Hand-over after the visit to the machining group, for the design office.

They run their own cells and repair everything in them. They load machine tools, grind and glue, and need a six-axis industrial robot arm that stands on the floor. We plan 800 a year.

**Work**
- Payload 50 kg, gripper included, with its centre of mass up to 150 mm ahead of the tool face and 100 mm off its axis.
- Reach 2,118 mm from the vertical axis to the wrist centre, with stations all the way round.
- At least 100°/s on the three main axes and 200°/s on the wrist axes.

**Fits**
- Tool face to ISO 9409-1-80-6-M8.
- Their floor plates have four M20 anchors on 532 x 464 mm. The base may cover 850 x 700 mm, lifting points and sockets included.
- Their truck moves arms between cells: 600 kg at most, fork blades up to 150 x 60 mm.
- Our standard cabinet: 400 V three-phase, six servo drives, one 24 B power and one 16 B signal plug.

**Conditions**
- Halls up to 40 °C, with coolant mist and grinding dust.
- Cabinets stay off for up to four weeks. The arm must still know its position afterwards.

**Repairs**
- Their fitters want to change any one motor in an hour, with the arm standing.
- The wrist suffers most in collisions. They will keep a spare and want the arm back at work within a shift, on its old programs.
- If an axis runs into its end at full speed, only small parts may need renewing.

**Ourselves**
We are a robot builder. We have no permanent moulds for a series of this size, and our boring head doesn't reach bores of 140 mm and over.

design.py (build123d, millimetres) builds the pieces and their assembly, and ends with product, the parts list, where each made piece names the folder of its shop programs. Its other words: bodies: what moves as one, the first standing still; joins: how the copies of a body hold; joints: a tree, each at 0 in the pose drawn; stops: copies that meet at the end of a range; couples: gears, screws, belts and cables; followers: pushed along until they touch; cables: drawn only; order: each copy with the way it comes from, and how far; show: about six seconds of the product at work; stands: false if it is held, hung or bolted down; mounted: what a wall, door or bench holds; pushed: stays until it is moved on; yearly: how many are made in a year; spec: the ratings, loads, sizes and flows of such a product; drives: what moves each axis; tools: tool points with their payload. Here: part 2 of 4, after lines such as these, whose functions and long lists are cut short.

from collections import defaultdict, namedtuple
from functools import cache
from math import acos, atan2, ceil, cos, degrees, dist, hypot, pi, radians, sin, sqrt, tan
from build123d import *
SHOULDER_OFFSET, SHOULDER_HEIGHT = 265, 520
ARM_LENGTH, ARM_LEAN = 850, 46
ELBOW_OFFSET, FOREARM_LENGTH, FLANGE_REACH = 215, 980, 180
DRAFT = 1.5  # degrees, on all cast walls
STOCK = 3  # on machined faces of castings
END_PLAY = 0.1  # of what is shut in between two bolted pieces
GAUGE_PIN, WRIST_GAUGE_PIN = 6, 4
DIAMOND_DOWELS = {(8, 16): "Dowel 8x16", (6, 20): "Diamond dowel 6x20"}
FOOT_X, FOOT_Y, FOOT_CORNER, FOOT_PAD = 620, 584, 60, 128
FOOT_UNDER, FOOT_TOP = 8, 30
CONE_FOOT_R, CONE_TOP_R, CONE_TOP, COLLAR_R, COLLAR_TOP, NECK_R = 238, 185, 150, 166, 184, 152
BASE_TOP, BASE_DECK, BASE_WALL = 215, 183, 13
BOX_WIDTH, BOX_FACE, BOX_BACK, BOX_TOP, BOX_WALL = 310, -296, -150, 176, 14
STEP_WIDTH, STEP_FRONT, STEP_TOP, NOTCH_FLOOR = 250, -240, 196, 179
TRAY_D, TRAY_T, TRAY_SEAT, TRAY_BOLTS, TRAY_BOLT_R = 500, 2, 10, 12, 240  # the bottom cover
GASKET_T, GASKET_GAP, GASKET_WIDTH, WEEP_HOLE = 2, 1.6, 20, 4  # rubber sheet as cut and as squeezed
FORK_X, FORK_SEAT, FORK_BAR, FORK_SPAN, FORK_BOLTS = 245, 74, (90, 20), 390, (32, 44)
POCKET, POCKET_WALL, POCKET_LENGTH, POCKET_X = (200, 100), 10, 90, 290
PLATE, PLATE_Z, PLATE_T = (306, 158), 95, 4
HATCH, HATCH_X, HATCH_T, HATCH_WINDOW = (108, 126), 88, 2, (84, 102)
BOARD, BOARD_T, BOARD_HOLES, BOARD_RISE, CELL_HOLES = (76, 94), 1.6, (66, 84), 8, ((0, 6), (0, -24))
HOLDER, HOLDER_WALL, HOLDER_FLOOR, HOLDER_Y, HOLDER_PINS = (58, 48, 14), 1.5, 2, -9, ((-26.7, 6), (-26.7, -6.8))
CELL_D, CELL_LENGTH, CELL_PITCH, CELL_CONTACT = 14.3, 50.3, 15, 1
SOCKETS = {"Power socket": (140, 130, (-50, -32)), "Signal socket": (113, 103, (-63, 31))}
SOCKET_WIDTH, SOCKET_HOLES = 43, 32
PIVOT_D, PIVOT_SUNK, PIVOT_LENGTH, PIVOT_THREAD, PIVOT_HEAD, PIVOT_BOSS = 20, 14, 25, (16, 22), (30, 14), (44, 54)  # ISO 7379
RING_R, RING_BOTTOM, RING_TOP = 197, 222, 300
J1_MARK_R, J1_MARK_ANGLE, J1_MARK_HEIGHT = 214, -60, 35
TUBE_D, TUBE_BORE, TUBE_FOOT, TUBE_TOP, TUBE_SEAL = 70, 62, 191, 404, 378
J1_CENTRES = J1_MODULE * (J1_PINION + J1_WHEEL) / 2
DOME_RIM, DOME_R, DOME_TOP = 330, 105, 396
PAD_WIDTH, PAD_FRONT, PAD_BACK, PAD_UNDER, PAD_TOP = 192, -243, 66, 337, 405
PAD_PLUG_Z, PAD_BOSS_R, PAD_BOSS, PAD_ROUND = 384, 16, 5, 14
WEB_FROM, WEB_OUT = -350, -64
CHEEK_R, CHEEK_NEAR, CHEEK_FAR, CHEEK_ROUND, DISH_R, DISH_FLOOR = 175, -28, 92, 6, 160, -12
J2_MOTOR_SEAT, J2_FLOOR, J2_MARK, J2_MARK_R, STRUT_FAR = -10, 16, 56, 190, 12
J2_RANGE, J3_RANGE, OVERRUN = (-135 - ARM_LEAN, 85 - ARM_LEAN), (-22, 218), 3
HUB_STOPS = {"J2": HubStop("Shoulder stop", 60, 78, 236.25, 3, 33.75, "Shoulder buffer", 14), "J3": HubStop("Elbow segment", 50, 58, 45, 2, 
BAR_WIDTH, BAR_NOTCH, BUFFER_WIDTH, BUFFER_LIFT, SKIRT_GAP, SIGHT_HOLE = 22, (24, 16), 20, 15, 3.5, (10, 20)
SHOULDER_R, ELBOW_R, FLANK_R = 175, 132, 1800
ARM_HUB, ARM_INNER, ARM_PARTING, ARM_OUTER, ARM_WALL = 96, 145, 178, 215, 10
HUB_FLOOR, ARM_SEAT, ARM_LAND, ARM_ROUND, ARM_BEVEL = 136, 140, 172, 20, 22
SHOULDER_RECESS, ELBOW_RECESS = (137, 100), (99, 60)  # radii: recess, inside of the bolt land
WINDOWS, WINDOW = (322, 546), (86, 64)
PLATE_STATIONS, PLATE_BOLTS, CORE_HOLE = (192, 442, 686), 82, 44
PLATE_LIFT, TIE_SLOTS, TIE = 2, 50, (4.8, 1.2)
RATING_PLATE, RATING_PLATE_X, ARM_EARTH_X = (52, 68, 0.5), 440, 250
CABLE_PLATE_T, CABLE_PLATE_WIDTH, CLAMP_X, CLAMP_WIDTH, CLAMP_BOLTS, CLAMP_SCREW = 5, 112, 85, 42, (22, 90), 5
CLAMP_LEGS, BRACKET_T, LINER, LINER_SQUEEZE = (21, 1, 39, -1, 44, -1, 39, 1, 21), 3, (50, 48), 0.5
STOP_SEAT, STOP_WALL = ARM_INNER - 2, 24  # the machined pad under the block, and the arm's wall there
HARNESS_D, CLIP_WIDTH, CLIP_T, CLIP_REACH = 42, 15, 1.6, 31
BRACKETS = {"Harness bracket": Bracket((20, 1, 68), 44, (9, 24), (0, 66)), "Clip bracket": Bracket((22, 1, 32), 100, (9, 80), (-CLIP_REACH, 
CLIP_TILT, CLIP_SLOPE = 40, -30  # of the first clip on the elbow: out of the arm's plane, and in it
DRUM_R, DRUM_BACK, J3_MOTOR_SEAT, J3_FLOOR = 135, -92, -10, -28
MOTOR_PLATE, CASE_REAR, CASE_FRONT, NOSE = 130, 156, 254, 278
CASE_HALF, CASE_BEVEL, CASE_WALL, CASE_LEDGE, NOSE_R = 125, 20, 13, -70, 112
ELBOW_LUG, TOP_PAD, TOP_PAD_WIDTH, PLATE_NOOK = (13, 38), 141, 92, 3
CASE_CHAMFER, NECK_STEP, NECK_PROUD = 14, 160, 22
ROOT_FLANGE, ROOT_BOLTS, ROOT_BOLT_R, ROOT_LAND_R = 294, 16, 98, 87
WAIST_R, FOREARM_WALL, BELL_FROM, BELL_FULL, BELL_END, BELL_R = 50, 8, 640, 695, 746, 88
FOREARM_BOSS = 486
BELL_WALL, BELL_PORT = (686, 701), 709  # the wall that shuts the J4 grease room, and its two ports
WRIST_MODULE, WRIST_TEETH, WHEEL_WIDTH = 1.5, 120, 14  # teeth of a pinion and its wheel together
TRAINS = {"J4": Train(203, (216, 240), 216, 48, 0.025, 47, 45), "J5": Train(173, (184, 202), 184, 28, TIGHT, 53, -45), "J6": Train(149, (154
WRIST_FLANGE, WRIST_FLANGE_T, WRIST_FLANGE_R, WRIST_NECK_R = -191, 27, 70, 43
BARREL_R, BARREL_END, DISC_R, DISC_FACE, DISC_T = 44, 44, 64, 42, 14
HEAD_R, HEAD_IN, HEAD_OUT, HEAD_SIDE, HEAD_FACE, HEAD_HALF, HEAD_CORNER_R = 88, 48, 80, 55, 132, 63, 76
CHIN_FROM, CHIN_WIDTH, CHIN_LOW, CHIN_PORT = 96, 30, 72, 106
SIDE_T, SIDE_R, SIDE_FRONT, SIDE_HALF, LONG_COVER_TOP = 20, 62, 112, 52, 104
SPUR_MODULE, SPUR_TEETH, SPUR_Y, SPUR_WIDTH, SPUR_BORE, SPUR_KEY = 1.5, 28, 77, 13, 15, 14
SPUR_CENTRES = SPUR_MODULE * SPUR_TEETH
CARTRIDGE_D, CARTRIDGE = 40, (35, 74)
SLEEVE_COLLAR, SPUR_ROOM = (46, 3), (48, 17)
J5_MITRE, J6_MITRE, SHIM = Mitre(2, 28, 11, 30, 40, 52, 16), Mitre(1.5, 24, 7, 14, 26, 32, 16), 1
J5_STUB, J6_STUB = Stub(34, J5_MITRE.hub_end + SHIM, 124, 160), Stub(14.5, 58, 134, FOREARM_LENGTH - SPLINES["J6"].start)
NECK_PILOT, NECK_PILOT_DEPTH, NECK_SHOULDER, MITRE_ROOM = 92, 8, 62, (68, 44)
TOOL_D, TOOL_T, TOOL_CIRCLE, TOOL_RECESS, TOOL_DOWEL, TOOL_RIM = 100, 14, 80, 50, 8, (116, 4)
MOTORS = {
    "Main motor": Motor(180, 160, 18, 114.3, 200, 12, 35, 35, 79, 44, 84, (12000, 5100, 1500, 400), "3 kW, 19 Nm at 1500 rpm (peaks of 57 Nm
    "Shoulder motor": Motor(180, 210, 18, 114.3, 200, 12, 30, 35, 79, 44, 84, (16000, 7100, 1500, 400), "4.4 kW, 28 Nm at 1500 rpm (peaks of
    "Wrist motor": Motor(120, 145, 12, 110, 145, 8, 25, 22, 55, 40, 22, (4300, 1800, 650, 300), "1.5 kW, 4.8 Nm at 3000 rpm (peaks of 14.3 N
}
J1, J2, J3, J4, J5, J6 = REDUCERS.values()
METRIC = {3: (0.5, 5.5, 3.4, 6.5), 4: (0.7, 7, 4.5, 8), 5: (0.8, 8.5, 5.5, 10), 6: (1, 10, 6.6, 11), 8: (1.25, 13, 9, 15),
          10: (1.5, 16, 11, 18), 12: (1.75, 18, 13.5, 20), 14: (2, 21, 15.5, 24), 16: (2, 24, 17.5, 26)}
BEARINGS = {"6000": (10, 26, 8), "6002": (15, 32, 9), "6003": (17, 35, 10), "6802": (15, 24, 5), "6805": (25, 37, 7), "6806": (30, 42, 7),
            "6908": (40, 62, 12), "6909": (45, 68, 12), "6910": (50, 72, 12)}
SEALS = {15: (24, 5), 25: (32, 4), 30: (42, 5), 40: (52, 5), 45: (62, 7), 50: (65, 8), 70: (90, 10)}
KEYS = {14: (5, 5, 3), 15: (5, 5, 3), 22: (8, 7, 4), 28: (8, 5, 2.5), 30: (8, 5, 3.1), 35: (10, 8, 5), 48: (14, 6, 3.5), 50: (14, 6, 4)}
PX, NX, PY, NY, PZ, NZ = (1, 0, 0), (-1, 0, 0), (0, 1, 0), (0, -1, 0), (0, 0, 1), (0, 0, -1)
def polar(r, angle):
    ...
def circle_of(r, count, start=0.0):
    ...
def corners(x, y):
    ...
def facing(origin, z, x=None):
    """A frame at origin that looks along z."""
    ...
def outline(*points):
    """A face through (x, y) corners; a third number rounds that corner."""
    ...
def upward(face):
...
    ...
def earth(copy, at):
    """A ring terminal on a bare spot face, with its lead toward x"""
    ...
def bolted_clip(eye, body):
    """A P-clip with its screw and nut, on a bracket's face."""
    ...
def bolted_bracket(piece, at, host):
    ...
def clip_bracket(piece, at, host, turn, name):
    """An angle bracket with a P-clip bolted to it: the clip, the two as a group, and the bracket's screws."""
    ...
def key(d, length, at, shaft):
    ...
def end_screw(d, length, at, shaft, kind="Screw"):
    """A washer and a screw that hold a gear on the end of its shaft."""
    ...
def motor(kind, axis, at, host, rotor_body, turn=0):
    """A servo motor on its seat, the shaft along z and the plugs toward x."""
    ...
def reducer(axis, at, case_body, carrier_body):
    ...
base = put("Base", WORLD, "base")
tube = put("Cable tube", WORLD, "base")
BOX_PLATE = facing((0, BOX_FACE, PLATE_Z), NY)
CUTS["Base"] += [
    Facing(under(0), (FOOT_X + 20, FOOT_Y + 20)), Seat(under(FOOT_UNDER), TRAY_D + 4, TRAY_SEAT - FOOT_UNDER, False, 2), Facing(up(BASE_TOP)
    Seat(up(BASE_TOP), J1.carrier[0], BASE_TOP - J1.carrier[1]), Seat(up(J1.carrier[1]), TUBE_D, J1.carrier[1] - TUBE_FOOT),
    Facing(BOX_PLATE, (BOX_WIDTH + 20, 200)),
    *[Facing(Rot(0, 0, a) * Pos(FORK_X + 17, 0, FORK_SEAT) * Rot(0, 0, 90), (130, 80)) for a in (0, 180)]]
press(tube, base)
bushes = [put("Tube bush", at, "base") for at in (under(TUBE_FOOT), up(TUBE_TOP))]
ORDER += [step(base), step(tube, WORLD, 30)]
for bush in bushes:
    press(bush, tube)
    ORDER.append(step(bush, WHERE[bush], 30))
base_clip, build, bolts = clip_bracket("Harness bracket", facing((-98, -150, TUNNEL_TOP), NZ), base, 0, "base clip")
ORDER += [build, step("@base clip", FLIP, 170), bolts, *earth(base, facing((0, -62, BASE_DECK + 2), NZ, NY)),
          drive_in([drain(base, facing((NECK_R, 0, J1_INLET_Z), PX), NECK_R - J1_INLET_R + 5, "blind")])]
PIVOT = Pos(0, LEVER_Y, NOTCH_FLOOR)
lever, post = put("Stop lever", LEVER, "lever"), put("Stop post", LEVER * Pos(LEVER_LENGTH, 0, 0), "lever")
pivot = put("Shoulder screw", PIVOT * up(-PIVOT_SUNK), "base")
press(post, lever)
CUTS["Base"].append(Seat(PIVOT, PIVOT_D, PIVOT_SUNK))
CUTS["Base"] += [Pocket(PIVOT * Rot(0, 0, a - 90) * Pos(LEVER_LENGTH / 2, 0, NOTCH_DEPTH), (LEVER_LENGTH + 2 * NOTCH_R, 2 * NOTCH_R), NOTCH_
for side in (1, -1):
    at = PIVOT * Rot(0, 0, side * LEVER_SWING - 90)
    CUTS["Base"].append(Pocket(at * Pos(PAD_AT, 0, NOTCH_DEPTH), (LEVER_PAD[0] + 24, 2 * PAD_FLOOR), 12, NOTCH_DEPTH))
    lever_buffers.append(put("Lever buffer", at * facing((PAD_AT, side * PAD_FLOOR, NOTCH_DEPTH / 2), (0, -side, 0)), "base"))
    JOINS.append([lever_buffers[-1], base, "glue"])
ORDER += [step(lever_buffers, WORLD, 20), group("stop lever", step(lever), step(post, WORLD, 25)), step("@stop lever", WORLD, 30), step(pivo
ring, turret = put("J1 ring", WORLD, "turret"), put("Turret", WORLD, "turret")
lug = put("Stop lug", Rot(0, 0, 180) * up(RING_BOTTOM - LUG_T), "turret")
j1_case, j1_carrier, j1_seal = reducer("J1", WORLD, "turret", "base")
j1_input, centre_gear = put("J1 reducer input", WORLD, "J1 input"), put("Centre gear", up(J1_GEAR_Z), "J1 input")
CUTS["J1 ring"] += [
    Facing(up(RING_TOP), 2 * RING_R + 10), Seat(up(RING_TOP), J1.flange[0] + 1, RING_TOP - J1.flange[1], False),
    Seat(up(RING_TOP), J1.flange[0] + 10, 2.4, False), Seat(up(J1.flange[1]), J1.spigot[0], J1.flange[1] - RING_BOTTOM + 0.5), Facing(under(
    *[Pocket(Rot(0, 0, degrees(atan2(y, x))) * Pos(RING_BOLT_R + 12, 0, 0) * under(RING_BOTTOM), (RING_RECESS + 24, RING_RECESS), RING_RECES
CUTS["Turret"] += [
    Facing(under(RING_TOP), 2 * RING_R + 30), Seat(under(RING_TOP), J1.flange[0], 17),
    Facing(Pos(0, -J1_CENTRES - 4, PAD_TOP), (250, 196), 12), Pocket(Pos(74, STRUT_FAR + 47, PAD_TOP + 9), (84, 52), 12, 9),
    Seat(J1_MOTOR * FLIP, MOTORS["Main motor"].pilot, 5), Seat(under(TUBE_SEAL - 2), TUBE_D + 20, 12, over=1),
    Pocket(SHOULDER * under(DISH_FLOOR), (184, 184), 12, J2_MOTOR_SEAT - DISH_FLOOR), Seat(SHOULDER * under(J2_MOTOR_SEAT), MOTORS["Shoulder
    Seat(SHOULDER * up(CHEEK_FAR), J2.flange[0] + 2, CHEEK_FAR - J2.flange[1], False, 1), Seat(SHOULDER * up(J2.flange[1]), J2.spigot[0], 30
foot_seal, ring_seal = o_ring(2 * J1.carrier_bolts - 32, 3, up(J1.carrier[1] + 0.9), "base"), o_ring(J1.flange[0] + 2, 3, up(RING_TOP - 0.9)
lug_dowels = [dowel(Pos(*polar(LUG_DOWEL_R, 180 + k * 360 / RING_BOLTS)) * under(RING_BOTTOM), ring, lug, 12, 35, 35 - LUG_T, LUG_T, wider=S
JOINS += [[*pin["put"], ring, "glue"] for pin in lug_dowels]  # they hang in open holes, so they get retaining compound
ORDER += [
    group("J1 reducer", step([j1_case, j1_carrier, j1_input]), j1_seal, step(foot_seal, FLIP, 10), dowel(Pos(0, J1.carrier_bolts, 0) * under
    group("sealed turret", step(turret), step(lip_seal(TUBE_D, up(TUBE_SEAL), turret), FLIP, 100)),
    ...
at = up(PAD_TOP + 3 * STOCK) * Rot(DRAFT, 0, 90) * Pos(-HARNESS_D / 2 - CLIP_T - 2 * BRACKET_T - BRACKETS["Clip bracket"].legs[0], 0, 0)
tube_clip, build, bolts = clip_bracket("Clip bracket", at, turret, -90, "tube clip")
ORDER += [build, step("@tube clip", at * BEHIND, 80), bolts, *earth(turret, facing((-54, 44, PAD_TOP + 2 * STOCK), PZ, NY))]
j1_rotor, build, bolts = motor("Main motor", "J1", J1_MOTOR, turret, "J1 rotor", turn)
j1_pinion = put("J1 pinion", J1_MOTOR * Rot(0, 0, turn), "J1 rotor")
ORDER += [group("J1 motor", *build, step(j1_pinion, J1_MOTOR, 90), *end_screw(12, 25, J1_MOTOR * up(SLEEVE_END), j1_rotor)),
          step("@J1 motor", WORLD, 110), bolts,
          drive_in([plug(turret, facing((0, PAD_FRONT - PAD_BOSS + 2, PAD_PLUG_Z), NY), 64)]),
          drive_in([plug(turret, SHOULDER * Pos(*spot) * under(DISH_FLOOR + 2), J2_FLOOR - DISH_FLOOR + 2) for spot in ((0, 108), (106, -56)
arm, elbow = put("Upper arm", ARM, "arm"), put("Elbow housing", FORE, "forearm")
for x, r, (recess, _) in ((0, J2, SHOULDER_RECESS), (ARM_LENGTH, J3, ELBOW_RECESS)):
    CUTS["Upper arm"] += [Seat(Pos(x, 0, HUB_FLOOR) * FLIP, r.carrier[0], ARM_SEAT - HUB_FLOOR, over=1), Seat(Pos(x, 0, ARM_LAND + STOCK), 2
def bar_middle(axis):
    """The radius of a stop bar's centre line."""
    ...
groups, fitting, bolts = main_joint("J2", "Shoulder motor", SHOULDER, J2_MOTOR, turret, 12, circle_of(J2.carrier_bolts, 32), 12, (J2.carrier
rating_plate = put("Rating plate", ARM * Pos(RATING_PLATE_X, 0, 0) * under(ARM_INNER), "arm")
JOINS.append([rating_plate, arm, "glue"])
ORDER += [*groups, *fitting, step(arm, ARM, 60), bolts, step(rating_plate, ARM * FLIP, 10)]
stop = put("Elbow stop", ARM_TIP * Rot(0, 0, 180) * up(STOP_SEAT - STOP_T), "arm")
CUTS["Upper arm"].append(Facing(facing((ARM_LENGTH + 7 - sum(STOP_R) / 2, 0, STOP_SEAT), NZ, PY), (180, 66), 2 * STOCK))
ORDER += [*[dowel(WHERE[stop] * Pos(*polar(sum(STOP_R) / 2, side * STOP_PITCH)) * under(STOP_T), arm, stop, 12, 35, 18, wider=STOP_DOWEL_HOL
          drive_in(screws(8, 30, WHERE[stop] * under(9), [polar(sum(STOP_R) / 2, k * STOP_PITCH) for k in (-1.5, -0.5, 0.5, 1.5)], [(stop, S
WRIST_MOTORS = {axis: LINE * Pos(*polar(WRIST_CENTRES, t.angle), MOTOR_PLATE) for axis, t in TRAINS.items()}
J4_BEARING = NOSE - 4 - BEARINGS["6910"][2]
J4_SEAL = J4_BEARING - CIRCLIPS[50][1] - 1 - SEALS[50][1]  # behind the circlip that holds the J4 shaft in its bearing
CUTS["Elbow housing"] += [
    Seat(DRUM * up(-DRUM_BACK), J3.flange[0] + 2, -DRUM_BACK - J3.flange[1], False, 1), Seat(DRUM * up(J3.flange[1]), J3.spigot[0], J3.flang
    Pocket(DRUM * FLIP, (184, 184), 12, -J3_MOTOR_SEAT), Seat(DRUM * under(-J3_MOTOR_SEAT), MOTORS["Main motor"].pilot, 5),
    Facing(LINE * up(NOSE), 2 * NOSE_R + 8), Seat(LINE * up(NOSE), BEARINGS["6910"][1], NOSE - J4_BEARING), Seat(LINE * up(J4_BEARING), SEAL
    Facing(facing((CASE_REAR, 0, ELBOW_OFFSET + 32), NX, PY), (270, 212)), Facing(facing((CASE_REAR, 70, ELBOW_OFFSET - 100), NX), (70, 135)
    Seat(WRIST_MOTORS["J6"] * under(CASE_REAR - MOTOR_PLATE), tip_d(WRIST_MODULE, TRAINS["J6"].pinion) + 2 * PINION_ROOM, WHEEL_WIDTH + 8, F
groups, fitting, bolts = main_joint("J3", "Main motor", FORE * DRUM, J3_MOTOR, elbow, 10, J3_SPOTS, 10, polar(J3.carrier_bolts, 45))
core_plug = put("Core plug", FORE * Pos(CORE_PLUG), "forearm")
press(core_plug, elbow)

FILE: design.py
ORDER += [*groups, group("elbow", step(elbow), step(core_plug, FORE, 20), *fitting), step("@elbow", ARM * FLIP, 70), bolts,
          drive_in([drain(elbow, FORE * facing((0, J3_FLOOR - 5, 1 - DRUM_R), NZ), 48)]),
          drive_in([plug(elbow, FORE * facing((2 - DRUM_R, J3_FLOOR - 5, 0), NX), 48)])]

# ================================================================ forearm and J4
forearm, body = put("Forearm", AXIS4, "forearm"), put("Wrist body", WRIST, "wrist")
j4_shaft, j5_shaft, j6_shaft = (put(f"{axis} shaft", AXIS4, f"{axis} shaft") for axis in TRAINS)
j4_case, j4_carrier, seal = reducer("J4", AXIS4, "forearm", "wrist")
j4_input = put("J4 reducer input", AXIS4, "J4 shaft")
J4_INPUT, J4_KEY, BELL_SEAL = (712, 772), (738, 36), BELL_WALL[1] - SEALS[50][1] - 1
J4_FRONT, REAR = J4_INPUT[1] - 2, AXIS4 * FLIP
J5_JOURNAL = J4_FRONT - 4 - BEARINGS["6806"][2]
J5_RING = J5_JOURNAL + BEARINGS["6806"][2] + 3 * END_PLAY  # the snap ring that keeps the J5 shaft from sliding forward


def tail(size, inner, outer, train):
    """A bearing and a lip seal in the tail of a tube. The outer ring slides in, and retaining compound keeps it there."""
    bore, _, width = BEARINGS[size]
    rings = bearing(size, AXIS4 * up(train.hub[0] - width), inner, outer)
    JOINS.append([rings[1], outer, "glue"])
    return [step(rings, REAR, 80), step(lip_seal(bore, AXIS4 * up(train.tail), outer), REAR, 80)]


ORDER += [
    group("J5 shaft", step(j5_shaft), step(bearing("6806", AXIS4 * up(J5_JOURNAL), j5_shaft, j4_shaft), AXIS4, 70), step(j6_shaft, AXIS4, 680), *tail("6802", j6_shaft, j5_shaft, TRAINS["J5"])),
    group("J4 shaft", step(j4_shaft), step(bearing("6910", AXIS4 * up(J4_BEARING), j4_shaft, elbow), REAR, 90), step(retaining_ring("Circlip 50", AXIS4 * under(J4_BEARING), j4_shaft), REAR, 80),
          step("@J5 shaft", AXIS4, 630), step(retaining_ring("Snap ring 42", AXIS4 * up(J5_RING), j4_shaft), AXIS4, 100), *tail("6806", j5_shaft, j4_shaft, TRAINS["J4"])),
    step(lip_seal(50, AXIS4 * up(J4_SEAL), elbow), AXIS4, 30), step("@J4 shaft", AXIS4, 140)]
# The wheels are pressed on cold with about 6 kN, each shaft backed at its bare front end; they pass freely over the relieved tails that hold the seals
WHEELS, PINIONS = {}, {}
wheel_key = lambda t: (sum(t.hub) / 2, t.hub[1] - t.hub[0] - 2)  # middle, length
for (axis, t), shaft in zip(TRAINS.items(), (j4_shaft, j5_shaft, j6_shaft)):
    WHEELS[axis] = put(f"{axis} wheel", AXIS4, BODY_OF[shaft])
    clip, (middle, length) = retaining_ring(f"Circlip {t.bore}", AXIS4 * under(t.hub[0]), shaft), wheel_key(t)
    press(WHEELS[axis], shaft)
    ORDER += [key(t.bore, length, AXIS4 * up(middle), shaft), step(WHEELS[axis], REAR, 100), step(clip, REAR, 80)]
ORDER += [
    dowel(AXIS4 * Pos(ROOT_BOLT_R, 0, NOSE), elbow, forearm, diamond=0), step(forearm, AXIS4, 590),
    drive_in(screws(10, 35, AXIS4 * up(ROOT_FLANGE), circle_of(ROOT_BOLT_R, ROOT_BOLTS, 180 / ROOT_BOLTS), [(forearm, ROOT_FLANGE - NOSE)], elbow, from_back=True, kind=PAINTED)),
    step(lip_seal(50, AXIS4 * under(BELL_SEAL + SEALS[50][1]), forearm), AXIS4, 170), key(50, J4_KEY[1], AXIS4 * up(J4_KEY[0]), j4_shaft),  # a fitting sleeve takes the lip over the keyway
    *[drive_in([drain(forearm, AXIS4 * up(BELL_PORT) * way * up(BELL_R - 0.5), 22)]) for way in (AHEAD, BEHIND)],
    group("J4 reducer", step([j4_case, j4_carrier, j4_input]), seal, dowel(AXIS4 * Pos(0, J4.carrier_bolts, J4.carrier[2]), j4_carrier, body, diamond=90)),
    dowel(AXIS4 * Pos(0, J4.case_bolts, BELL_END), forearm, j4_case, 6, 20, 10, diamond=90), step("@J4 reducer", AXIS4, 150),
    drive_in(screws(6, 35, AXIS4 * up(J4.flange[2]), circle_of(J4.case_bolts, 20, 9), [(j4_case, 20)], forearm, kind=PAINTED))]
for x in (-22, 22):
    hole(forearm, AXIS4 * Pos(WAIST_R + 14, x, FOREARM_BOSS) * AHEAD, "tap", 6, 10, 1, 1)

# ================================================================ gear case above and ahead of the elbow
motor_plate = put("Motor plate", FORE, "forearm")
CUTS["Motor plate"] += [Facing(LINE * up(CASE_REAR), (300, 270)), Facing(LINE * under(MOTOR_PLATE), (300, 270)),
                        *[Seat(at * FLIP, MOTORS["Wrist motor"].pilot, 5) for at in WRIST_MOTORS.values()],
                        Seat(LINE * up(CASE_REAR), 38, 4, False), Seat(LINE * up(CASE_REAR - 4), 22, 5, False)]
for piece, x in ((elbow, CASE_FRONT - 12), (motor_plate, (MOTOR_PLATE + CASE_REAR) / 2)):  # for the user's fittings
    for y in (-30, 30):
        hole(piece, FORE * Pos(x, y, ELBOW_OFFSET + TOP_PAD - 1), "tap", 6, 9, 1, 2)
PLATE_SPOTS = [(26, -118), (-26, -118), (120, 28), (120, -28), (26, 118), (-34, 88), (-63, 40), (-118, -101)]  # (up, toward the arm), clear of the motors' O-rings
plate_dowels, PLATE_DOWELS = [], ((121, 0), (0, -118))
dowel_line = Vector(PLATE_DOWELS[0]) - Vector(PLATE_DOWELS[1])
for piece, (x, y) in zip(("Dowel 6x20", DIAMOND_DOWELS[6, 20]), PLATE_DOWELS):
    hole(elbow, AXIS4 * Pos(x, y, CASE_REAR) * FLIP, "ream", 6, 10)
    hole(motor_plate, AXIS4 * Pos(x, y, CASE_REAR), "ream", 6, 12)
    plate_dowels.append(put(piece, AXIS4 * Pos(x, y, CASE_REAR + 10) * Rot(0, 0, degrees(atan2(dowel_line.Y, dowel_line.X))) * FLIP, "forearm"))
    press(plate_dowels[-1], elbow)
ORDER += [step(plate_dowels, REAR, 15), step(motor_plate, REAR, 20),
          drive_in(screws(6, 30, AXIS4 * under(MOTOR_PLATE + 7), [(x, -y) for x, y in PLATE_SPOTS], [(motor_plate, CASE_REAR - MOTOR_PLATE - 7)], elbow, 7))]
PINION_BORE_END = MOTORS["Wrist motor"].reach + 1
for (axis, at), plugs in zip(WRIST_MOTORS.items(), (180, -90, -90)):
    t = TRAINS[axis]
    turn = mesh_angle(t.angle, t.pinion, WRIST_TEETH - t.pinion)
    rotor, build, bolts = motor("Wrist motor", axis, FORE * at * Rot(0, 0, plugs), motor_plate, f"{axis} rotor", turn - plugs)
    PINIONS[axis] = put(f"{axis} pinion", WHERE[rotor], f"{axis} rotor")
    ORDER += [group(f"{axis} motor", *build, step(PINIONS[axis], AXIS4, 70), *end_screw(8, 20, WHERE[rotor] * up(PINION_BORE_END), rotor)), step(f"@{axis} motor", REAR, 110), bolts]
for y, z in ((1, ELBOW_OFFSET - 72), (-1, ELBOW_OFFSET + 86)):
    ORDER.append(drive_in([plug(elbow, FORE * facing((200, y * (CASE_HALF - 2), z), (0, y, 0)), CASE_WALL)]))

# ================================================================ wrist
head = put("Wrist head", WRIST, "head")
NECK = WRIST * BEHIND
j5_stub, coupling, j6_stub = put("J5 stub shaft", NECK, "J5 shaft"), put("Spline hub", NECK, "J5 shaft"), put("J6 stub shaft", NECK, "J6 shaft")
NECK_SEAT = -WRIST_FLANGE - NECK_PILOT_DEPTH
CUTS["Wrist body"] += [
    Facing(BEHIND * up(-WRIST_FLANGE), 2 * WRIST_FLANGE_R + 8), Seat(BEHIND * up(-WRIST_FLANGE), NECK_PILOT, NECK_PILOT_DEPTH),
    Seat(BEHIND * up(NECK_SEAT), NECK_SHOULDER, NECK_SEAT - MITRE_ROOM[1] + 1, False), Seat(BEHIND * up(NECK_SEAT), BEARINGS["6909"][1], NECK_SEAT - J5_STUB.front),
    Facing(FAR * up(DISC_FACE), 2 * DISC_R + 8), Seat(FAR * up(DISC_FACE), 68, 5),
    Facing(NEAR * up(BARREL_END), 2 * BARREL_R + 8), Seat(NEAR * up(BARREL_END), CARTRIDGE_D, 16)]
COUNTER = Pos(2 * SPUR_CENTRES, 0, 0) * NEAR
CUTS["Wrist head"] += [
    Facing(FAR * up(HEAD_OUT), 2 * HEAD_R + 100), Seat(FAR * up(HEAD_OUT), J5.spigot[0], HEAD_OUT - J5.spigot[1] + 2),
    Facing(AHEAD * up(HEAD_FACE), 2 * HEAD_CORNER_R + 8), Seat(AHEAD * up(HEAD_FACE), J6.spigot[0], HEAD_FACE - J6.spigot[1] + 0.5),
    Facing(facing((SIDE_FRONT + 2 - 35, HEAD_SIDE, 0), PY, PZ), (140, 70), 10), Seat(COUNTER * up(HEAD_SIDE), CARTRIDGE_D, HEAD_SIDE - 5)]


def mitre(size, at, shaft):
    """A mitre gear, pressed over its key against the shims that set the pair's backlash; at: the apex, looking toward the hub."""
    m = {"J5": J5_MITRE, "J6": J6_MITRE}[size]
    gear, shims = put(f"{size} mitre gear", at, BODY_OF[shaft]), put({"J5": "J5 shim pack", "J6": "Shim pack"}[size], at * up(m.hub_end), BODY_OF[shaft])
    press(gear, shaft)
    over_nose = [[v * reach for v in way_of(side)] for side, reach in ((at * AHEAD, KEYS[m.bore][2] + 0.5), (at * FLIP, m.key + 4))]
    fitting = [step(shims, at * FLIP, 30), {"put": key(m.bore, m.key, at * up(mitre_key(m)), shaft)["put"], "path": over_nose}, step(gear, at * FLIP, 30)]
    if size == "J5":
        screw = put("Set screw M5x5", at * Pos(-m.hub_d / 2, 0, m.hub_end - 5) * BEHIND, BODY_OF[shaft])
        return gear, [*fitting, step(screw, WHERE[screw], 8)]
    hole(shaft, at * under(J6_STUB.nose), "tap", 5, 11, METRIC[5][0])
    return gear, [*fitting, *end_screw(5, 12, at * under(mitre_front(m)), shaft)]

def mitre_front(m):
    """From the apex to the flat face at the small end of the teeth."""
    r = m.module * m.teeth / 2
    return (1 - m.face / (r * sqrt(2))) * (r + 1.4 * m.module / sqrt(2))


mitre_key = lambda m: m.hub_end - 0.5 - m.key / 2
SPUR_TURN = 180 / J6_MITRE.teeth
SPUR_END = SPUR_Y + SPUR_WIDTH
SPUR_KEY_AT = SPUR_END - 1.5 - SPUR_KEY / 2


def cartridge(name, at, housing, shaft_body):
    """A short shaft in two bearings, with a mitre gear on its inner end and a spur gear on its outer one."""
    at *= Rot(0, 0, SPUR_TURN)
    shaft = put("Cross shaft", at, shaft_body)
    first, second = (bearing("6002", at * up(z), shaft, housing) for z in (CARTRIDGE[0], CARTRIDGE[1] - BEARINGS["6002"][2]))
    gear, fitting = mitre("J6", at, shaft)
    spur, between = put("Spur gear", at, shaft_body), put("Shaft spacer", at, shaft_body)
    press(spur, shaft)
    build = [group(f"{name} shaft", step(shaft), step(first, at, 60), *fitting), group(name, step(housing), step(f"@{name} shaft", at * FLIP, 60), step(between, at, 50), step(second, at, 30))]
    return gear, spur, build, [key(SPUR_BORE, SPUR_KEY, at * up(SPUR_KEY_AT), shaft), step(spur, at, 30), *end_screw(5, 12, at * up(SPUR_END), shaft, "Button screw")]


j5_driver, j5_fitting = mitre("J5", NECK, j5_stub)
j6_driver, j6_fitting = mitre("J6", NECK, j6_stub)
spacer = put("Bearing spacer", NECK, "wrist")  # keeps the stub shafts in, and centres the wrist in the J4 carrier
SPACER_NOSE, HUB_NOSE = J5_STUB.rear + BEARINGS["6909"][2], J6_STUB.rear + BEARINGS["6805"][2]
HUB_PIN = NECK * up(J5_STUB.end - 6) * AHEAD
hub_pin = put("Dowel 4x8", HUB_PIN * up(14), "J5 shaft")
for copy, r in ((j5_stub, BEARINGS["6909"][0] / 2), (coupling, BEARINGS["6805"][1] / 2)):
    hole(copy, HUB_PIN * up(r), "ream", 4, 5, over=0.5)
# The hub slides in with retaining compound, its collar clear of the shaft's end, and is turned by hand until the holes for the spring dowel meet
JOINS.append([coupling, j5_stub, "glue"])
press(hub_pin, j5_stub)
trunnion, sleeve = put("Trunnion", WRIST * NEAR, "wrist"), put("Bearing sleeve", WRIST * COUNTER, "head")
cross_mitre, cross_spur, cross_build, cross_top = cartridge("trunnion", WRIST * NEAR, trunnion, "cross shaft")
counter_mitre, counter_spur, counter_build, counter_top = cartridge("counter", WRIST * COUNTER, sleeve, "counter shaft")
j5_case, j5_carrier, j5_seal = reducer("J5", WRIST * FAR, "head", "wrist")
j6_case, j6_carrier, j6_seal = reducer("J6", WRIST * AHEAD, "head", "flange")
j5_input, j6_input = put("J5 reducer input", WRIST * FAR * Rot(0, 0, 180 / J5_MITRE.teeth), "J5 input"), put("J6 reducer input", WRIST * Pos(2 * SPUR_CENTRES, 0, 0) * AHEAD, "J6 input")
j5_driven, j5_driven_fitting = mitre("J5", WHERE[j5_input], j5_input)
j6_driven, j6_driven_fitting = mitre("J6", WHERE[j6_input], j6_input)
SIDE = WRIST * NEAR * up(HEAD_SIDE)
side_plate, long_cover = put("Side plate", SIDE, "head"), put("Long cover", SIDE * up(SIDE_T), "head")
round_cover, flange = put("Round cover", WRIST * FAR * up(J5.flange[2]), "head"), put("Tool flange", WRIST * AHEAD * up(FLANGE_REACH - TOOL_T), "flange")
IDLER = WRIST * NEAR * Pos(SPUR_CENTRES, 0, 0)
IDLER_RING = SPUR_Y + 2 + BEARINGS["6000"][2]  # the idler holds its bearing between a shoulder and a snap ring
idler_pin, idler = put("Idler pin", IDLER, "head"), put("Idler gear", IDLER * Rot(0, 0, mesh_angle(0, SPUR_TEETH, SPUR_TEETH, SPUR_TURN)), "idler")
press(idler_pin, side_plate)
hole(side_plate, IDLER * up(HEAD_SIDE + SIDE_T), "ream", 10, SIDE_T)
SIDE_SEAT = BEARINGS["6908"][2] + 1 + END_PLAY
CUTS["Side plate"] += [Seat(under(0), BEARINGS["6908"][1], SIDE_SEAT), Seat(up(SIDE_T), SEALS[40][0], SIDE_T - SIDE_SEAT + 0.5),
                       Seat(Pos(2 * SPUR_CENTRES, 0, 0) * FLIP, SLEEVE_COLLAR[0] + 0.5, SLEEVE_COLLAR[1], False),
                       Seat(Pos(2 * SPUR_CENTRES, 0, SLEEVE_COLLAR[1]) * FLIP, CARTRIDGE_D, SIDE_T - SLEEVE_COLLAR[1] + 0.5)]
CUTS["Long cover"] += [Facing(Pos(25, 0, 0) * FLIP, (190, 140)), Seat(Pos(2 * SPUR_CENTRES, 0, 0) * FLIP, *SPUR_ROOM, False)]
SPUR_PORT, SPUR_DRAIN = 36, (64, 34, SIDE_T / 2)
hole(side_plate, SIDE * Pos(*SPUR_DRAIN[:2], SIDE_T), "drill", 8, SIDE_T / 2 - 1)
CUTS["Round cover"] += [Facing(under(0), J5.flange[0] + 10), Seat(under(0), J5.body[0], 8)]
COVER_SPOTS = [(x, side * y) for x, y in ((101, 41), (42, 49), (-18, 50)) for side in (1, -1)] + [(-54, 0)]
for x, y in circle_of(TOOL_CIRCLE / 2, 6, 30):  # the carrier closes these holes from behind
    hole(flange, WHERE[flange] * Pos(x, y, TOOL_T), "tap", 8, TOOL_T + 3, 1.25)
FLANGE_SPOTS = [polar(J6.carrier_bolts, a + b) for a in range(60, 360, 60) for b in (-10, 10)]
J5_PORT, J6_OUTLET = -52, WRIST * Pos(CHIN_PORT, 0, 0) * under(0.5 - CHIN_LOW)
hole(head, J6_OUTLET, "drill", 6, CHIN_LOW - 18)  # up to the room behind the J6 reducer
hole(j5_case, WHERE[j5_case] * Pos(J5_PORT, 0, J5.body[2]), "drill", 9, 1.5)  # the reducer's grease port, under the cover's plug
hole(j5_carrier, WHERE[j5_carrier] * Pos(23, 0, J5.carrier[2]), "drill", 6, 46)  # its way on to the mitre gears, and to the wrist body's plugs
gauge_holes(WRIST_GAUGE_PIN, (forearm, AXIS4 * facing((BELL_R, 0, BELL_END - 12), PX)), (body, WRIST * Pos(WRIST_FLANGE + 14, 0, WRIST_FLANGE_R)))
gauge_holes(WRIST_GAUGE_PIN, (body, WRIST * Pos(0, 6 - DISC_FACE, DISC_R)), (head, WRIST * Pos(0, -HEAD_IN - 6, HEAD_R)))
gauge_holes(WRIST_GAUGE_PIN, (head, WRIST * Pos(HEAD_FACE - 8, 0, 0) * under(-CHIN_LOW)), (flange, WRIST * Pos(FLANGE_REACH - 5, 0, 0) * under(-TOOL_D / 2 - 2)))
DISC_SPOTS = [polar(J5.carrier_bolts, a) for a in range(-112, 113, 32)]
NECK_SPOTS = [polar(J4.carrier_bolts, a + b) for a in (0, 180) for b in (-65, -39, -13, 13, 39, 65)]
for side in (1, -1):  # for the zeroing gauge
    for z in (-24, 24):
        hole(body, WRIST * facing((WRIST_FLANGE + 14, side * (WRIST_FLANGE_R + 1), z), (0, side, 0)), "tap", 5, 7, 0.8, 1)
ORDER += [
    group("J6 stub", step(j6_stub), step(bearing("6003", NECK * up(J6_STUB.front), j6_stub, j5_stub), AXIS4, 60), step(bearing("6805", NECK * up(J6_STUB.rear), j6_stub, j5_stub), REAR, 30)),
    group("spline hub", step(coupling), step(lip_seal(25, NECK * up(HUB_NOSE + 1), coupling), AXIS4, 10)),
    group("spacer", step(spacer), step(lip_seal(45, NECK * up(SPACER_NOSE + 1), spacer), AXIS4, 15)),
    group("shafts", step(j5_stub), step(bearing("6909", NECK * up(J5_STUB.front), j5_stub, body), AXIS4, 40), step(bearing("6909", NECK * up(J5_STUB.rear), j5_stub, body), REAR, 40),
          *j5_fitting, step("@J6 stub", REAR, 150), *j6_fitting, step("@spline hub", REAR, 30), step(hub_pin, HUB_PIN, 12)),
    *cross_build, *counter_build,
    # The input shafts of these two reducers come loose and take their gears first; the teeth's thrust keeps each on its seat
    group("J5 input", step(j5_input), *j5_driven_fitting), group("J5 reducer", step([j5_case, j5_carrier]), j5_seal, step("@J5 input", WRIST * NEAR, 70)),
    group("J6 input", step(j6_input), *j6_driven_fitting),
    group("J6 reducer", step([j6_case, j6_carrier]),
          dowel(WHERE[flange] * Pos(TOOL_CIRCLE / 2, 0, 0), j6_carrier, flange, TOOL_DOWEL, 16, 11, TOOL_T, diamond=0),  # the tool's dowel shares this hole
          j6_seal, step("@J6 input", REAR, 50)),
    group("side plate", step(side_plate), step(idler_pin, SIDE, 30), step(lip_seal(40, SIDE * under(SIDE_T - 1), side_plate), SIDE, 10),
          drive_in([drain(side_plate, SIDE * Pos(SPUR_DRAIN) * NEAR * up(22), 33, "blind")])),
    group("idler", step(idler), step(bearing("6000", IDLER * up(SPUR_Y + 2), idler_pin, idler, "outer"), SIDE, 20), step(retaining_ring("Snap ring 26", IDLER * up(IDLER_RING), idler), SIDE, 20)),
    group("wrist", step(body), step("@shafts", REAR, 200), step("@spacer", REAR, 70),
          drive_in(screws(5, 16, NECK * up(NECK_SEAT + 6), circle_of(39.5, 4, 45), [(spacer, 6)], body, 5.5)),
          *[drive_in([drain(body, WRIST * way * up(BARREL_R - 0.5))]) for way in (WORLD, FLIP)], step("@trunnion", SIDE, 50),
          drive_in(screws(5, 10, WRIST * NEAR * up(BARREL_END + 4), circle_of(29.5, 6, 30), [(trunnion, 4)], body, 6)),
          step(head, AXIS4, 170), step("@J5 reducer", WRIST * FAR, 80), step(round_cover, WRIST * FAR, 20),
          drive_in(screws(6, 30, WHERE[round_cover] * up(5), circle_of(J5.case_bolts, 16), [(round_cover, 5), (j5_case, 12)], head, 5, kind=PAINTED)),
          drive_in(screws(8, 25, WRIST * NEAR * up(DISC_T - DISC_FACE - 2), DISC_SPOTS, [(body, DISC_T - 2)], j5_carrier, 2, from_back=True, kind=PAINTED)),
          step("@counter", SIDE, 70), step(bearing("6908", SIDE * up(1), trunnion, side_plate), SIDE, 40), step("@side plate", SIDE, 40),
          drive_in(screws(6, 25, SIDE * up(SIDE_T - 7), [(x, side * y) for x, y in ((86, 33), (103, 21)) for side in (1, -1)], [(side_plate, SIDE_T - 7)], head, 7)),
          *cross_top, *counter_top, step("@idler", SIDE, 30), *end_screw(5, 12, IDLER * up(SPUR_Y + 10), idler_pin, "Button screw"), step(long_cover, SIDE, 40),
          drive_in(screws(6, 30, WHERE[long_cover] * up(18), COVER_SPOTS, [(long_cover, 18)], side_plate, 9, kind=PAINTED)),
          step("@J6 reducer", AXIS4, 50),
          drive_in(screws(5, 25, WRIST * AHEAD * up(J6.flange[2]), [polar(J6.case_bolts, a + b) for a in (45, 135, 225, 315) for b in (-10, 0, 10)], [(j6_case, 14)], head, kind=PAINTED)),
          step(flange, AXIS4, 20), drive_in(screws(6, 16, WHERE[flange] * up(7), FLANGE_SPOTS, [(flange, 7)], j6_carrier, 7)),
          drive_in([plug(long_cover, WHERE[long_cover] * Pos(SPUR_PORT, 0, LONG_COVER_TOP - HEAD_SIDE - SIDE_T - 2.5), 8)]),
          drive_in([plug(round_cover, WHERE[round_cover] * Pos(J5_PORT, 0, 18), 10)]),
          drive_in([plug(head, WRIST * FAR * Pos(102, 0, HEAD_OUT - 2), 62)]), drive_in([drain(head, J6_OUTLET)])),
    step("@wrist", AXIS4, 70)]
# The head stands in front of these screws, which take an angle driver
neck_bolts = screws(8, 40, WRIST * AHEAD * up(WRIST_FLANGE + WRIST_FLANGE_T), NECK_SPOTS, [(body, WRIST_FLANGE_T)], j4_carrier, from_back=True, kind=PAINTED)
ORDER += [{"put": half, "path": [[-42, 0, 0], [0, 0, rise]]} for half, rise in ((neck_bolts[:6], 120), (neck_bolts[6:], -120))]

# ================================================================ cable holders, connector box and fork pockets
CABLE_Y = ARM_OUTER + PLATE_LIFT + CABLE_PLATE_T + LINER[1] / 2
TIES = {"Clamp plate": [24], "Tie plate": [-36, 36]}
CLAMP_SPAN = sum(CLAMP_LEGS[::4]) + 6 * BRACKET_T
ORDER += [*earth(arm, ARM * Pos(ARM_EARTH_X, 0, ARM_OUTER - 2)), *earth(elbow, FORE * facing((190, NECK_PROUD - 2, 22), PY, PZ))]
for x, turn, piece in zip(PLATE_STATIONS, (180, 0, 0), ("Clamp plate", "Tie plate", "Clamp plate")):
    at, spots = ARM * Pos(x, 0, ARM_OUTER + PLATE_LIFT) * Rot(0, 0, turn), [(0, side * PLATE_BOLTS / 2) for side in (1, -1)]
    plate = put(piece, at, "arm")
    ORDER += [step(plate, ARM, 20),
              drive_in(screws(8, 16, at * up(CABLE_PLATE_T), spots, [(plate, CABLE_PLATE_T)], arm, kind=PAINTED, drilled=False, deep=PLATE_LIFT + ARM_WALL + 4))]
    for tie in [put("Plate tie", at * Pos(offset, 0, 0), "arm") for offset in TIES[piece]]:
        JOINS.append([tie, plate, "tie"])
        ORDER.append({"put": [tie], "in_place": "tied"})
    if piece == "Clamp plate":
        clamp = put("Cable clamp", at * Pos(CLAMP_X, 0, CABLE_PLATE_T) * Rot(0, 0, 90), "arm")
        ORDER += [step(put("Clamp liner", WHERE[clamp], "arm"), ARM, 60), step(clamp, ARM, 60),
                  drive_in(screws(CLAMP_SCREW, 8, at * Pos(CLAMP_X, 0, CABLE_PLATE_T + BRACKET_T), corners(*CLAMP_BOLTS), [(clamp, BRACKET_T)], plate, kind=PAINTED, drilled=False, deep=CABLE_PLATE_T + 3))]
clip, build, bolts = clip_bracket("Harness bracket", Pos(68, 34, PAD_TOP) * Rot(0, 0, 90), turret, 0, "turret clip")
clips = [clip]
ORDER += [build, step("@turret clip", WORLD, 30), bolts]
# The sleeve crosses the arm's plane ahead of J3, where the arm never comes: a bracket holds it off the gear case, aimed past the arm's outer face
at, b = FORE * facing((186, 30 - CASE_HALF, ELBOW_OFFSET - 58), NY) * Rot(0, 0, CLIP_SLOPE + 90), BRACKETS["Harness bracket"]
bracket, bolts = bolted_bracket("Harness bracket", at, elbow)
clip, fitting = bolted_clip(at * facing((b.legs[0] + BRACKET_T, *b.eye), NX) * Rot(0, 0, -CLIP_TILT), "forearm")
FRONT_CLIP = FORE * Pos(CASE_FRONT - 2, 0, 96) * Rot(0, 0, -DRAFT) * facing((0, -44, 0), PX) * Rot(0, 0, 145)
clips += [clip, put("Harness clip", FRONT_CLIP, "forearm")]
ORDER += [step(bracket, at, 20), bolts, *fitting, step(clips[-1], FRONT_CLIP, 20), drive_in(screws(6, 10, FRONT_CLIP * up(CLIP_T), [(0, 0)], [(None, CLIP_T)], elbow))]

# Rubber gaskets lie under the bottom cover, the connector plate and the battery cover
TRAY, TRAY_SPOTS = under(TRAY_SEAT), circle_of(TRAY_BOLT_R, TRAY_BOLTS, 180 / TRAY_BOLTS)
on_seat = lambda at: at * up((GASKET_GAP - GASKET_T) / 2)
tray = put("Bottom cover", TRAY * up(GASKET_GAP), "base")
ORDER += [step(put("Bottom gasket", on_seat(TRAY), "base"), TRAY, 20), step(tray, TRAY, 20),
          drive_in(screws(5, 12, WHERE[tray] * up(TRAY_T), TRAY_SPOTS, [(tray, TRAY_T), (None, GASKET_GAP)], base, kind="Button screw", drilled=False))]
box_plate = put("Connector plate", BOX_PLATE * up(GASKET_GAP), "base")
BOX_OUT = WHERE[box_plate] * up(PLATE_T)
BOX_SPOTS = [(x, y) for x in (-147, 0, 147) for y in (-72, 73) if x <= 0] + [(-147, 0), (147, -72), (147, 73)]
ORDER += [step(put("Plate gasket", on_seat(BOX_PLATE), "base"), BOX_PLATE, 20), step(box_plate, BOX_PLATE, 20),
          drive_in(screws(5, 12, BOX_OUT, BOX_SPOTS, [(box_plate, PLATE_T), (None, GASKET_GAP)], base, kind="Button screw", drilled=False))]
for piece, (_, holes, (x, y)) in SOCKETS.items():
    socket = put(piece, BOX_OUT * Pos(x, y, 0), "base")
    ORDER += [step(socket, BOX_PLATE, 40), drive_in(screws(4, 10, WHERE[socket] * up(5), corners(holes, SOCKET_HOLES), [(socket, 5)], box_plate, deep=PLATE_T + 3))]

hatch = put("Battery cover", BOX_OUT * Pos(HATCH_X, 0, GASKET_GAP), "base")
board = put("Backup board", WHERE[hatch] * under(-BOARD_RISE + HATCH_T), "base")
posts = [put("Standoff M3x8", WHERE[hatch] * Pos(x, y, HATCH_T) * FLIP, "base") for x, y in corners(*BOARD_HOLES)]
for copy in posts:
    press(copy, hatch)
HATCH_SPOTS = corners(HATCH[0] - 12, HATCH[1] - 12)
holder = put("Cell holder", WHERE[board] * up(BOARD_T), "base")
# Each cell's place in the holder: on its plus contact, looking toward its spring
CELL_BAYS = [Pos(0, HOLDER_Y + k * CELL_PITCH, HOLDER_FLOOR + CELL_D / 2) * Rot(0, 90 if k else -90, 0) * up(HOLDER_WALL + CELL_CONTACT - HOLDER[0] / 2) for k in (1, 0, -1)]
cells = [put("Cell", WHERE[holder] * bay * under(CELL_LENGTH), "base") for bay in CELL_BAYS]
JOINS += [[holder, board, "solder"], *[[cell, holder, "clamp"] for cell in cells]]
ORDER += [group("backup board", step(board), step(holder, WHERE[board], 20),
                drive_in([put("Countersunk screw M3x8", WHERE[holder] * Pos(x, y, HOLDER_FLOOR), "base") for x, y in CELL_HOLES]),
                step([put("Nut M3", WHERE[board] * Pos(x, y, 0) * FLIP, "base") for x, y in CELL_HOLES], WHERE[board] * FLIP, 10), step(cells, WHERE[board], 20)),
          group("battery cover", step(hatch), step(posts, BOX_PLATE, 12), step("@backup board", WHERE[board], 20),
                drive_in([put("Screw M3x6", WHERE[board] * Pos(x, y, BOARD_T), "base") for x, y in corners(*BOARD_HOLES)])),
          step(put("Battery gasket", on_seat(BOX_OUT * Pos(HATCH_X, 0, 0)), "base"), BOX_PLATE, 20), step("@battery cover", BOX_PLATE, 50),
          drive_in(screws(4, 8, WHERE[hatch] * up(HATCH_T), HATCH_SPOTS, [(hatch, HATCH_T), (None, GASKET_GAP)], box_plate, kind="Button screw", drilled=False, deep=PLATE_T + 3))]

for turn in (0, 180):
    at = Rot(0, 0, turn) * Pos(FORK_X, 0, FORK_SEAT)
    bar = put("Fork bar", at, "base")
    pockets = [put("Fork pocket", at * Pos(POCKET_X - FORK_X, side * (FORK_SPAN - POCKET_LENGTH) / 2, FORK_BAR[1] + POCKET[1] / 2), "base") for side in (1, -1)]
    JOINS += [[bar, pocket, "weld"] for pocket in pockets]  # MAG fillet welds
    ORDER += [group(f"fork {turn}", step(bar), step(pockets, WORLD, 20)), step(f"@fork {turn}", at * AHEAD, 120),
              drive_in(screws(12, 40, at * Pos(12, 0, FORK_BAR[1]), corners(*FORK_BOLTS), [(bar, FORK_BAR[1])], base))]


# ================================================================ castings: the body as cast, the core, the finished piece
@cache
def base_cast():
    with BuildPart() as cast:
        extrude(level(FOOT_UNDER, oblong(FOOT_X, FOOT_Y, FOOT_CORNER)), FOOT_TOP - FOOT_UNDER, taper=DRAFT)
        for x, y in corners(FOOT_X - FOOT_PAD, FOOT_Y - FOOT_PAD):
            extrude(level(FOOT_UNDER, oblong(FOOT_PAD, FOOT_PAD, FOOT_CORNER, x, y)), FOOT_UNDER + STOCK, dir=NZ, taper=2 * DRAFT)
        revolve(section((0, FOOT_TOP - 1), (CONE_FOOT_R + 16, FOOT_TOP - 1), (CONE_FOOT_R + 16, FOOT_TOP), (CONE_FOOT_R, FOOT_TOP, 16), (CONE_TOP_R, CONE_TOP, 8), (COLLAR_R + 1, CONE_TOP + 6, 4),
                        (COLLAR_R, COLLAR_TOP, 4), (NECK_R + 1, COLLAR_TOP + 2, 4), (NECK_R, BASE_TOP + STOCK), (0, BASE_TOP + STOCK)), Axis.Z)
        front = BOX_FACE - 2 * STOCK
        loft([level(FOOT_UNDER, oblong(BOX_WIDTH + 8, BOX_BACK - front, 5, 0, (front + BOX_BACK) / 2)),
              level(BOX_TOP, oblong(BOX_WIDTH, BOX_BACK - front - 8, 5, 0, (front + BOX_BACK) / 2))], ruled=True)
        extrude(level(FOOT_TOP - 1, oblong(STEP_WIDTH + 8, -STEP_FRONT - 36, 12, 0, STEP_FRONT / 2 - 22)), STEP_TOP - FOOT_TOP + 1, taper=DRAFT)
        for side in (1, -1):
            extrude(level(FOOT_TOP - 1, oblong(116, 116, 36, side * (FORK_X - 6), 0)), FORK_SEAT + STOCK - FOOT_TOP + 1, taper=8)
    return cast.part


@cache
def base_core():
    """The hollow cone, the tunnel and the box, with prints below, above and in front"""
    inside = BOX_WIDTH - 2 * BOX_WALL
    with BuildPart() as core:
        revolve(section((0, -30), (CONE_FOOT_R - 12, -30), (CONE_FOOT_R - 10, FOOT_UNDER), (CONE_FOOT_R - BASE_WALL - 2, FOOT_TOP), (CONE_TOP_R - BASE_WALL + 3, CONE_TOP - 10, 12),
                        (NECK_R - BASE_WALL, CONE_TOP + 2, 8), (NECK_R - BASE_WALL - 2, BASE_DECK, 6), (32.5, BASE_DECK), (31, BASE_TOP + 40), (0, BASE_TOP + 40)), Axis.Z)
        height, middle = BOX_TOP - BOX_WALL - FOOT_TOP - 2, (BOX_TOP - BOX_WALL + FOOT_TOP + 2) / 2
        extrude(side_view(BOX_BACK - 18, oblong(inside, height, 10, 0, middle)), BOX_BACK - BOX_FACE, dir=NY)
        extrude(side_view(-100, oblong(STEP_WIDTH - 2 * BOX_WALL, height - 4, 10, 0, middle)), 80, dir=NY)
        add(rod(PIVOT_BOSS[0], -PIVOT_BOSS[1], 0, PIVOT), mode=Mode.SUBTRACT)  # boss for the pivot's thread
    return core.part


def make_base():
    with BuildPart() as base:
        add(base_cast())
        add(base_core(), mode=Mode.SUBTRACT)
        machine("Base")
    return base.part


@cache
def j1_ring_cast():
    with BuildPart() as cast:
        revolve(section((J1.spigot[0] / 2 - 4, RING_BOTTOM - STOCK), (RING_R + 1, RING_BOTTOM - STOCK), (RING_R - 1, RING_TOP + STOCK), (J1.flange[0] / 2 - 2, RING_TOP + STOCK),
                        (J1.flange[0] / 2 - 3, J1.flange[1] + STOCK, 3), (J1.spigot[0] / 2 - 2.5, J1.flange[1] + STOCK)), Axis.Z)
        extrude(level(RING_BOTTOM - STOCK, Rot(0, 0, J1_MARK_ANGLE) * oblong(40, 22, 4, RING_R + 10)), J1_MARK_HEIGHT + STOCK, taper=DRAFT)  # boss for the mastering pin
    return cast.part


def make_j1_ring():
    with BuildPart() as ring:
        add(j1_ring_cast())
        machine("J1 ring")
    return ring.part


@cache
def turret_cast():
    axis, floor = (-SHOULDER_OFFSET, SHOULDER_HEIGHT), RING_TOP - 2 * STOCK
    back = CHEEK_R - SHOULDER_OFFSET
    with BuildPart() as cast:
        revolve(section((0, floor), (RING_R, floor), (RING_R, DOME_RIM + 18, 34), (DOME_R, DOME_TOP, 120), (0, DOME_TOP + 4)), Axis.Z)
        cheek = side_view(0, teardrop(CHEEK_R, axis, (-172, floor + 8), (back + 1, floor + 8)))
        strut = side_view(0, outline((-181, 671), (-181, 484), (-96, 484), (-40, 532, 16), (55, 464, 16), (55, 360), (180, 345), (128, 468, 60), (75, 530, 80)))
        for face, far in ((cheek, CHEEK_FAR), (strut, STRUT_FAR)):
            extrude(face, far, dir=PY, taper=DRAFT)
        near = extrude(cheek, -CHEEK_NEAR, dir=NY, taper=DRAFT, mode=Mode.PRIVATE).solid()
        add(near.fillet(CHEEK_ROUND, near.faces().sort_by(Axis.Y)[0].edges()))
        extrude(strut, -CHEEK_NEAR, dir=NY, taper=DRAFT)
        # The cheek's foot swells toward the dome, and the dish runs on across it
        foot = extrude(cheek, -WEB_OUT, dir=NY, taper=DRAFT, mode=Mode.PRIVATE).solid()
        wedge = outline((WEB_FROM, CHEEK_NEAR + CHEEK_ROUND), (-RING_R, WEB_OUT + 1, 120), (0, WEB_OUT + 1), (0, CHEEK_NEAR + CHEEK_ROUND))
        hollow = SHOULDER * Solid.revolve(section((0, DISH_FLOOR), (DISH_R - 8, DISH_FLOOR), (DISH_R + 6, CHEEK_NEAR - 1, 40), (DISH_R + 24, WEB_OUT - 1), (0, WEB_OUT - 1)), 360, Axis.Z)
        add(foot & Solid.extrude(wedge, (0, 0, PAD_TOP)))
        add(hollow, mode=Mode.SUBTRACT)
        pad = lambda y, inset: side_view(y, oblong(PAD_WIDTH + 4 - 2 * inset, PAD_TOP + 9 - PAD_UNDER + 6 - 2 * lean(y), 0, 0, (PAD_TOP + 9 + PAD_UNDER - 6) / 2))
        block = loft([pad(y, lean(y) + cut) for y, cut in ((PAD_BACK, 8), (PAD_BACK - 8, 0), (0, 0), (PAD_FRONT, 0))], ruled=True, mode=Mode.PRIVATE).solid()
        add(block.fillet(PAD_ROUND, block.faces().sort_by(Axis.Y)[0].edges().filter_by(Axis.Z)))
        extrude(side_view(J2_MARK, oblong(36, 42, 4, 18 - SHOULDER_OFFSET - J2_MARK_R, SHOULDER_HEIGHT)), CHEEK_FAR - J2_MARK - 4, dir=PY, taper=DRAFT)  # boss for the mastering pin
        extrude(side_view(PAD_FRONT + 1, disc(PAD_BOSS_R, 0, PAD_PLUG_Z)), PAD_BOSS + 1, dir=NY, taper=15)
        for way in (PY, NY):
            extrude(side_view(0, oblong(30, 26, 4, RING_R, DOME_RIM - 4)), 16, dir=way, taper=DRAFT)
        add(SHOULDER * Solid.revolve(section((0, DISH_FLOOR - 1), (52, DISH_FLOOR - 1), (51, 0), (52, J2_FLOOR), (J2.spigot[0] / 2 - 4, J2_FLOOR, 6), (J2.spigot[0] / 2 - 2.5, J2.flange[1] + STOCK),
                                             (J2.flange[0] / 2 - 3, J2.flange[1] + STOCK), (J2.flange[0] / 2 - 1.5, CHEEK_FAR + 1), (0, CHEEK_FAR + 1)), 360, Axis.Z), mode=Mode.SUBTRACT)
    return cast.part


@cache
def turret_core():
    """The room for the J1 gears, drawn out under the motor pad and into the foot of the cheek, with its prints"""
    with BuildPart() as core:
        revolve(section((0, RING_TOP - 45), (165, RING_TOP - 45), (165, 342, 20), (120, 374, 20), (40, TUBE_SEAL - 2), (40, PAD_TOP + 34), (0, PAD_TOP + 36)), Axis.Z)
        with Locations((0, -J1_CENTRES, 0)):
            add(Solid.revolve(section((0, 321), (33, 321), (37, 327), (37, 384), (53, 392), (53, PAD_TOP + 40), (0, PAD_TOP + 40)), 360, Axis.Z))
            add(rod(52, RING_TOP + 14, 322))
        extrude(level(348, oblong(PAD_WIDTH - 32, 130, 20, 0, PAD_FRONT + 80)), 20)
        for y0, y1, r, back, top in ((0, 22, J2.case_bolts, -245, 450), (-16, 52, CHEEK_R - 1, -200, 412)):
            foot = outline((back, 348), (-190, 334), (-108, 334), (-108, top), (back, top))
            extrude(side_view(y0, foot.cut(disc(r, -SHOULDER_OFFSET, SHOULDER_HEIGHT)).face()), y1 - y0, dir=PY)
    return core.part


def make_turret():
    with BuildPart() as turret:
        add(turret_cast())
        add(turret_core(), mode=Mode.SUBTRACT)
        machine("Turret")
    return turret.part


def arm_outline(inset=0.0):
    """Two round ends and two hollow flanks."""
    a, b = SHOULDER_R + FLANK_R, ELBOW_R + FLANK_R
    x = (a * a - b * b + ARM_LENGTH**2) / (2 * ARM_LENGTH)
    y = sqrt(a * a - x * x)
    r0, r1 = SHOULDER_R - inset, ELBOW_R - inset
    p = [(x * r0 / a, side * y * r0 / a) for side in (1, -1)]
    q = [(ARM_LENGTH + (x - ARM_LENGTH) * r1 / b, side * y * r1 / b) for side in (1, -1)]
    arcs = [(p[0], (-r0, 0), p[1]), (p[1], (x, FLANK_R + inset - y), q[1]), (q[1], (ARM_LENGTH + r1, 0), q[0]), (q[0], (x, y - FLANK_R - inset), p[0])]
    return upward(Face(Wire([Edge.make_three_point_arc(*arc) for arc in arcs])))


@cache
def upper_arm_cast():
    with BuildPart() as cast:
        parting = level(ARM_PARTING, arm_outline())
        extrude(parting, ARM_OUTER - ARM_PARTING, taper=DRAFT)
        extrude(parting, ARM_PARTING - ARM_INNER, dir=NZ, taper=DRAFT)
        chamfer(cast.faces().sort_by(Axis.Z)[-1].edges(), ARM_BEVEL)
        fillet(cast.faces().sort_by(Axis.Z)[0].edges(), ARM_ROUND)
        # Each hub, with the turn from its stop bar's frame to the arm's, and the arm's travel as that bar sees it
        for axis, drive, x, r, (recess, land), turn, travel in (("J2", J2, 0, SHOULDER_R, SHOULDER_RECESS, 90 - ARM_LEAN, J2_RANGE),
                                                                ("J3", J3, ARM_LENGTH, ELBOW_R, ELBOW_RECESS, -90 - ARM_LEAN, (-J3_RANGE[1], -J3_RANGE[0]))):
            s, seat, skirt = HUB_STOPS[axis], drive.carrier[0] / 2 - STOCK, bar_middle(axis) + BAR_WIDTH / 2 + SKIRT_GAP
            floor, wall = max(drive.flange[2] + s.height + STOCK, HUB_FLOOR), drive.body[0] / 2 - STOCK
            channel = [(wall + 0.3, floor, 2), (wall, HUB_FLOOR)] * (floor > HUB_FLOOR)
            free = s.angle + turn + (s.arc / 2 + s.buffer_arc + OVERRUN - travel[0]), s.angle + turn + 360 - (s.arc / 2 + s.buffer_arc + OVERRUN + travel[1])
            lug = lambda z, off: level(z, sector(drive.body[0] / 2 + 3 + off, skirt + 3, free[0] + degrees(off / drive.case_bolts), free[1] - degrees(off / drive.case_bolts)))
            with Locations((x, 0, 0)):
                add(Solid.revolve(section((0, ARM_HUB), (r - 4, ARM_HUB, 4), (r - 1.2, ARM_PARTING - 8), (0, ARM_PARTING - 8)), 360, Axis.Z))
                add(Solid.revolve(section((0, ARM_HUB - 1), (skirt + 1, ARM_HUB - 1), (skirt, floor, 2), *channel, (seat, HUB_FLOOR), (seat - 1, ARM_SEAT - STOCK), (0, ARM_SEAT - STOCK)), 360, Axis.Z), mode=Mode.SUBTRACT)
                add(Solid.revolve(section((0, ARM_SEAT + 14), (land - 6, ARM_SEAT + 14, 5), (land, ARM_LAND + STOCK), (recess - 1, ARM_LAND + STOCK), (recess, ARM_OUTER + 1), (0, ARM_OUTER + 1)), 360, Axis.Z), mode=Mode.SUBTRACT)
                add(Solid.make_loft([lug(floor + 1, 0).outer_wire(), lug(ARM_HUB, lean(floor - ARM_HUB)).outer_wire()], ruled=True))  # the lug that meets the buffers
        extrude(level(ARM_INNER + 1, Pos(ARM_LENGTH, 0) * Rot(0, 0, 180) * elbow_stop_blank(1)), ARM_INNER + 1 - STOP_SEAT + STOCK, dir=NZ, taper=2 * DRAFT)
        for x in PLATE_STATIONS:  # bosses that lift the cable plates over their ties
            for side in (1, -1):
                extrude(level(ARM_OUTER - 1, disc(12, x, side * PLATE_BOLTS / 2)), PLATE_LIFT + 1, taper=15)
        for x in WINDOWS:
            window = level(ARM_PARTING, oblong(*WINDOW, 12, x))
            for way in (PZ, NZ):
                extrude(window, 40, dir=way, taper=-DRAFT, mode=Mode.SUBTRACT)
    return cast.part
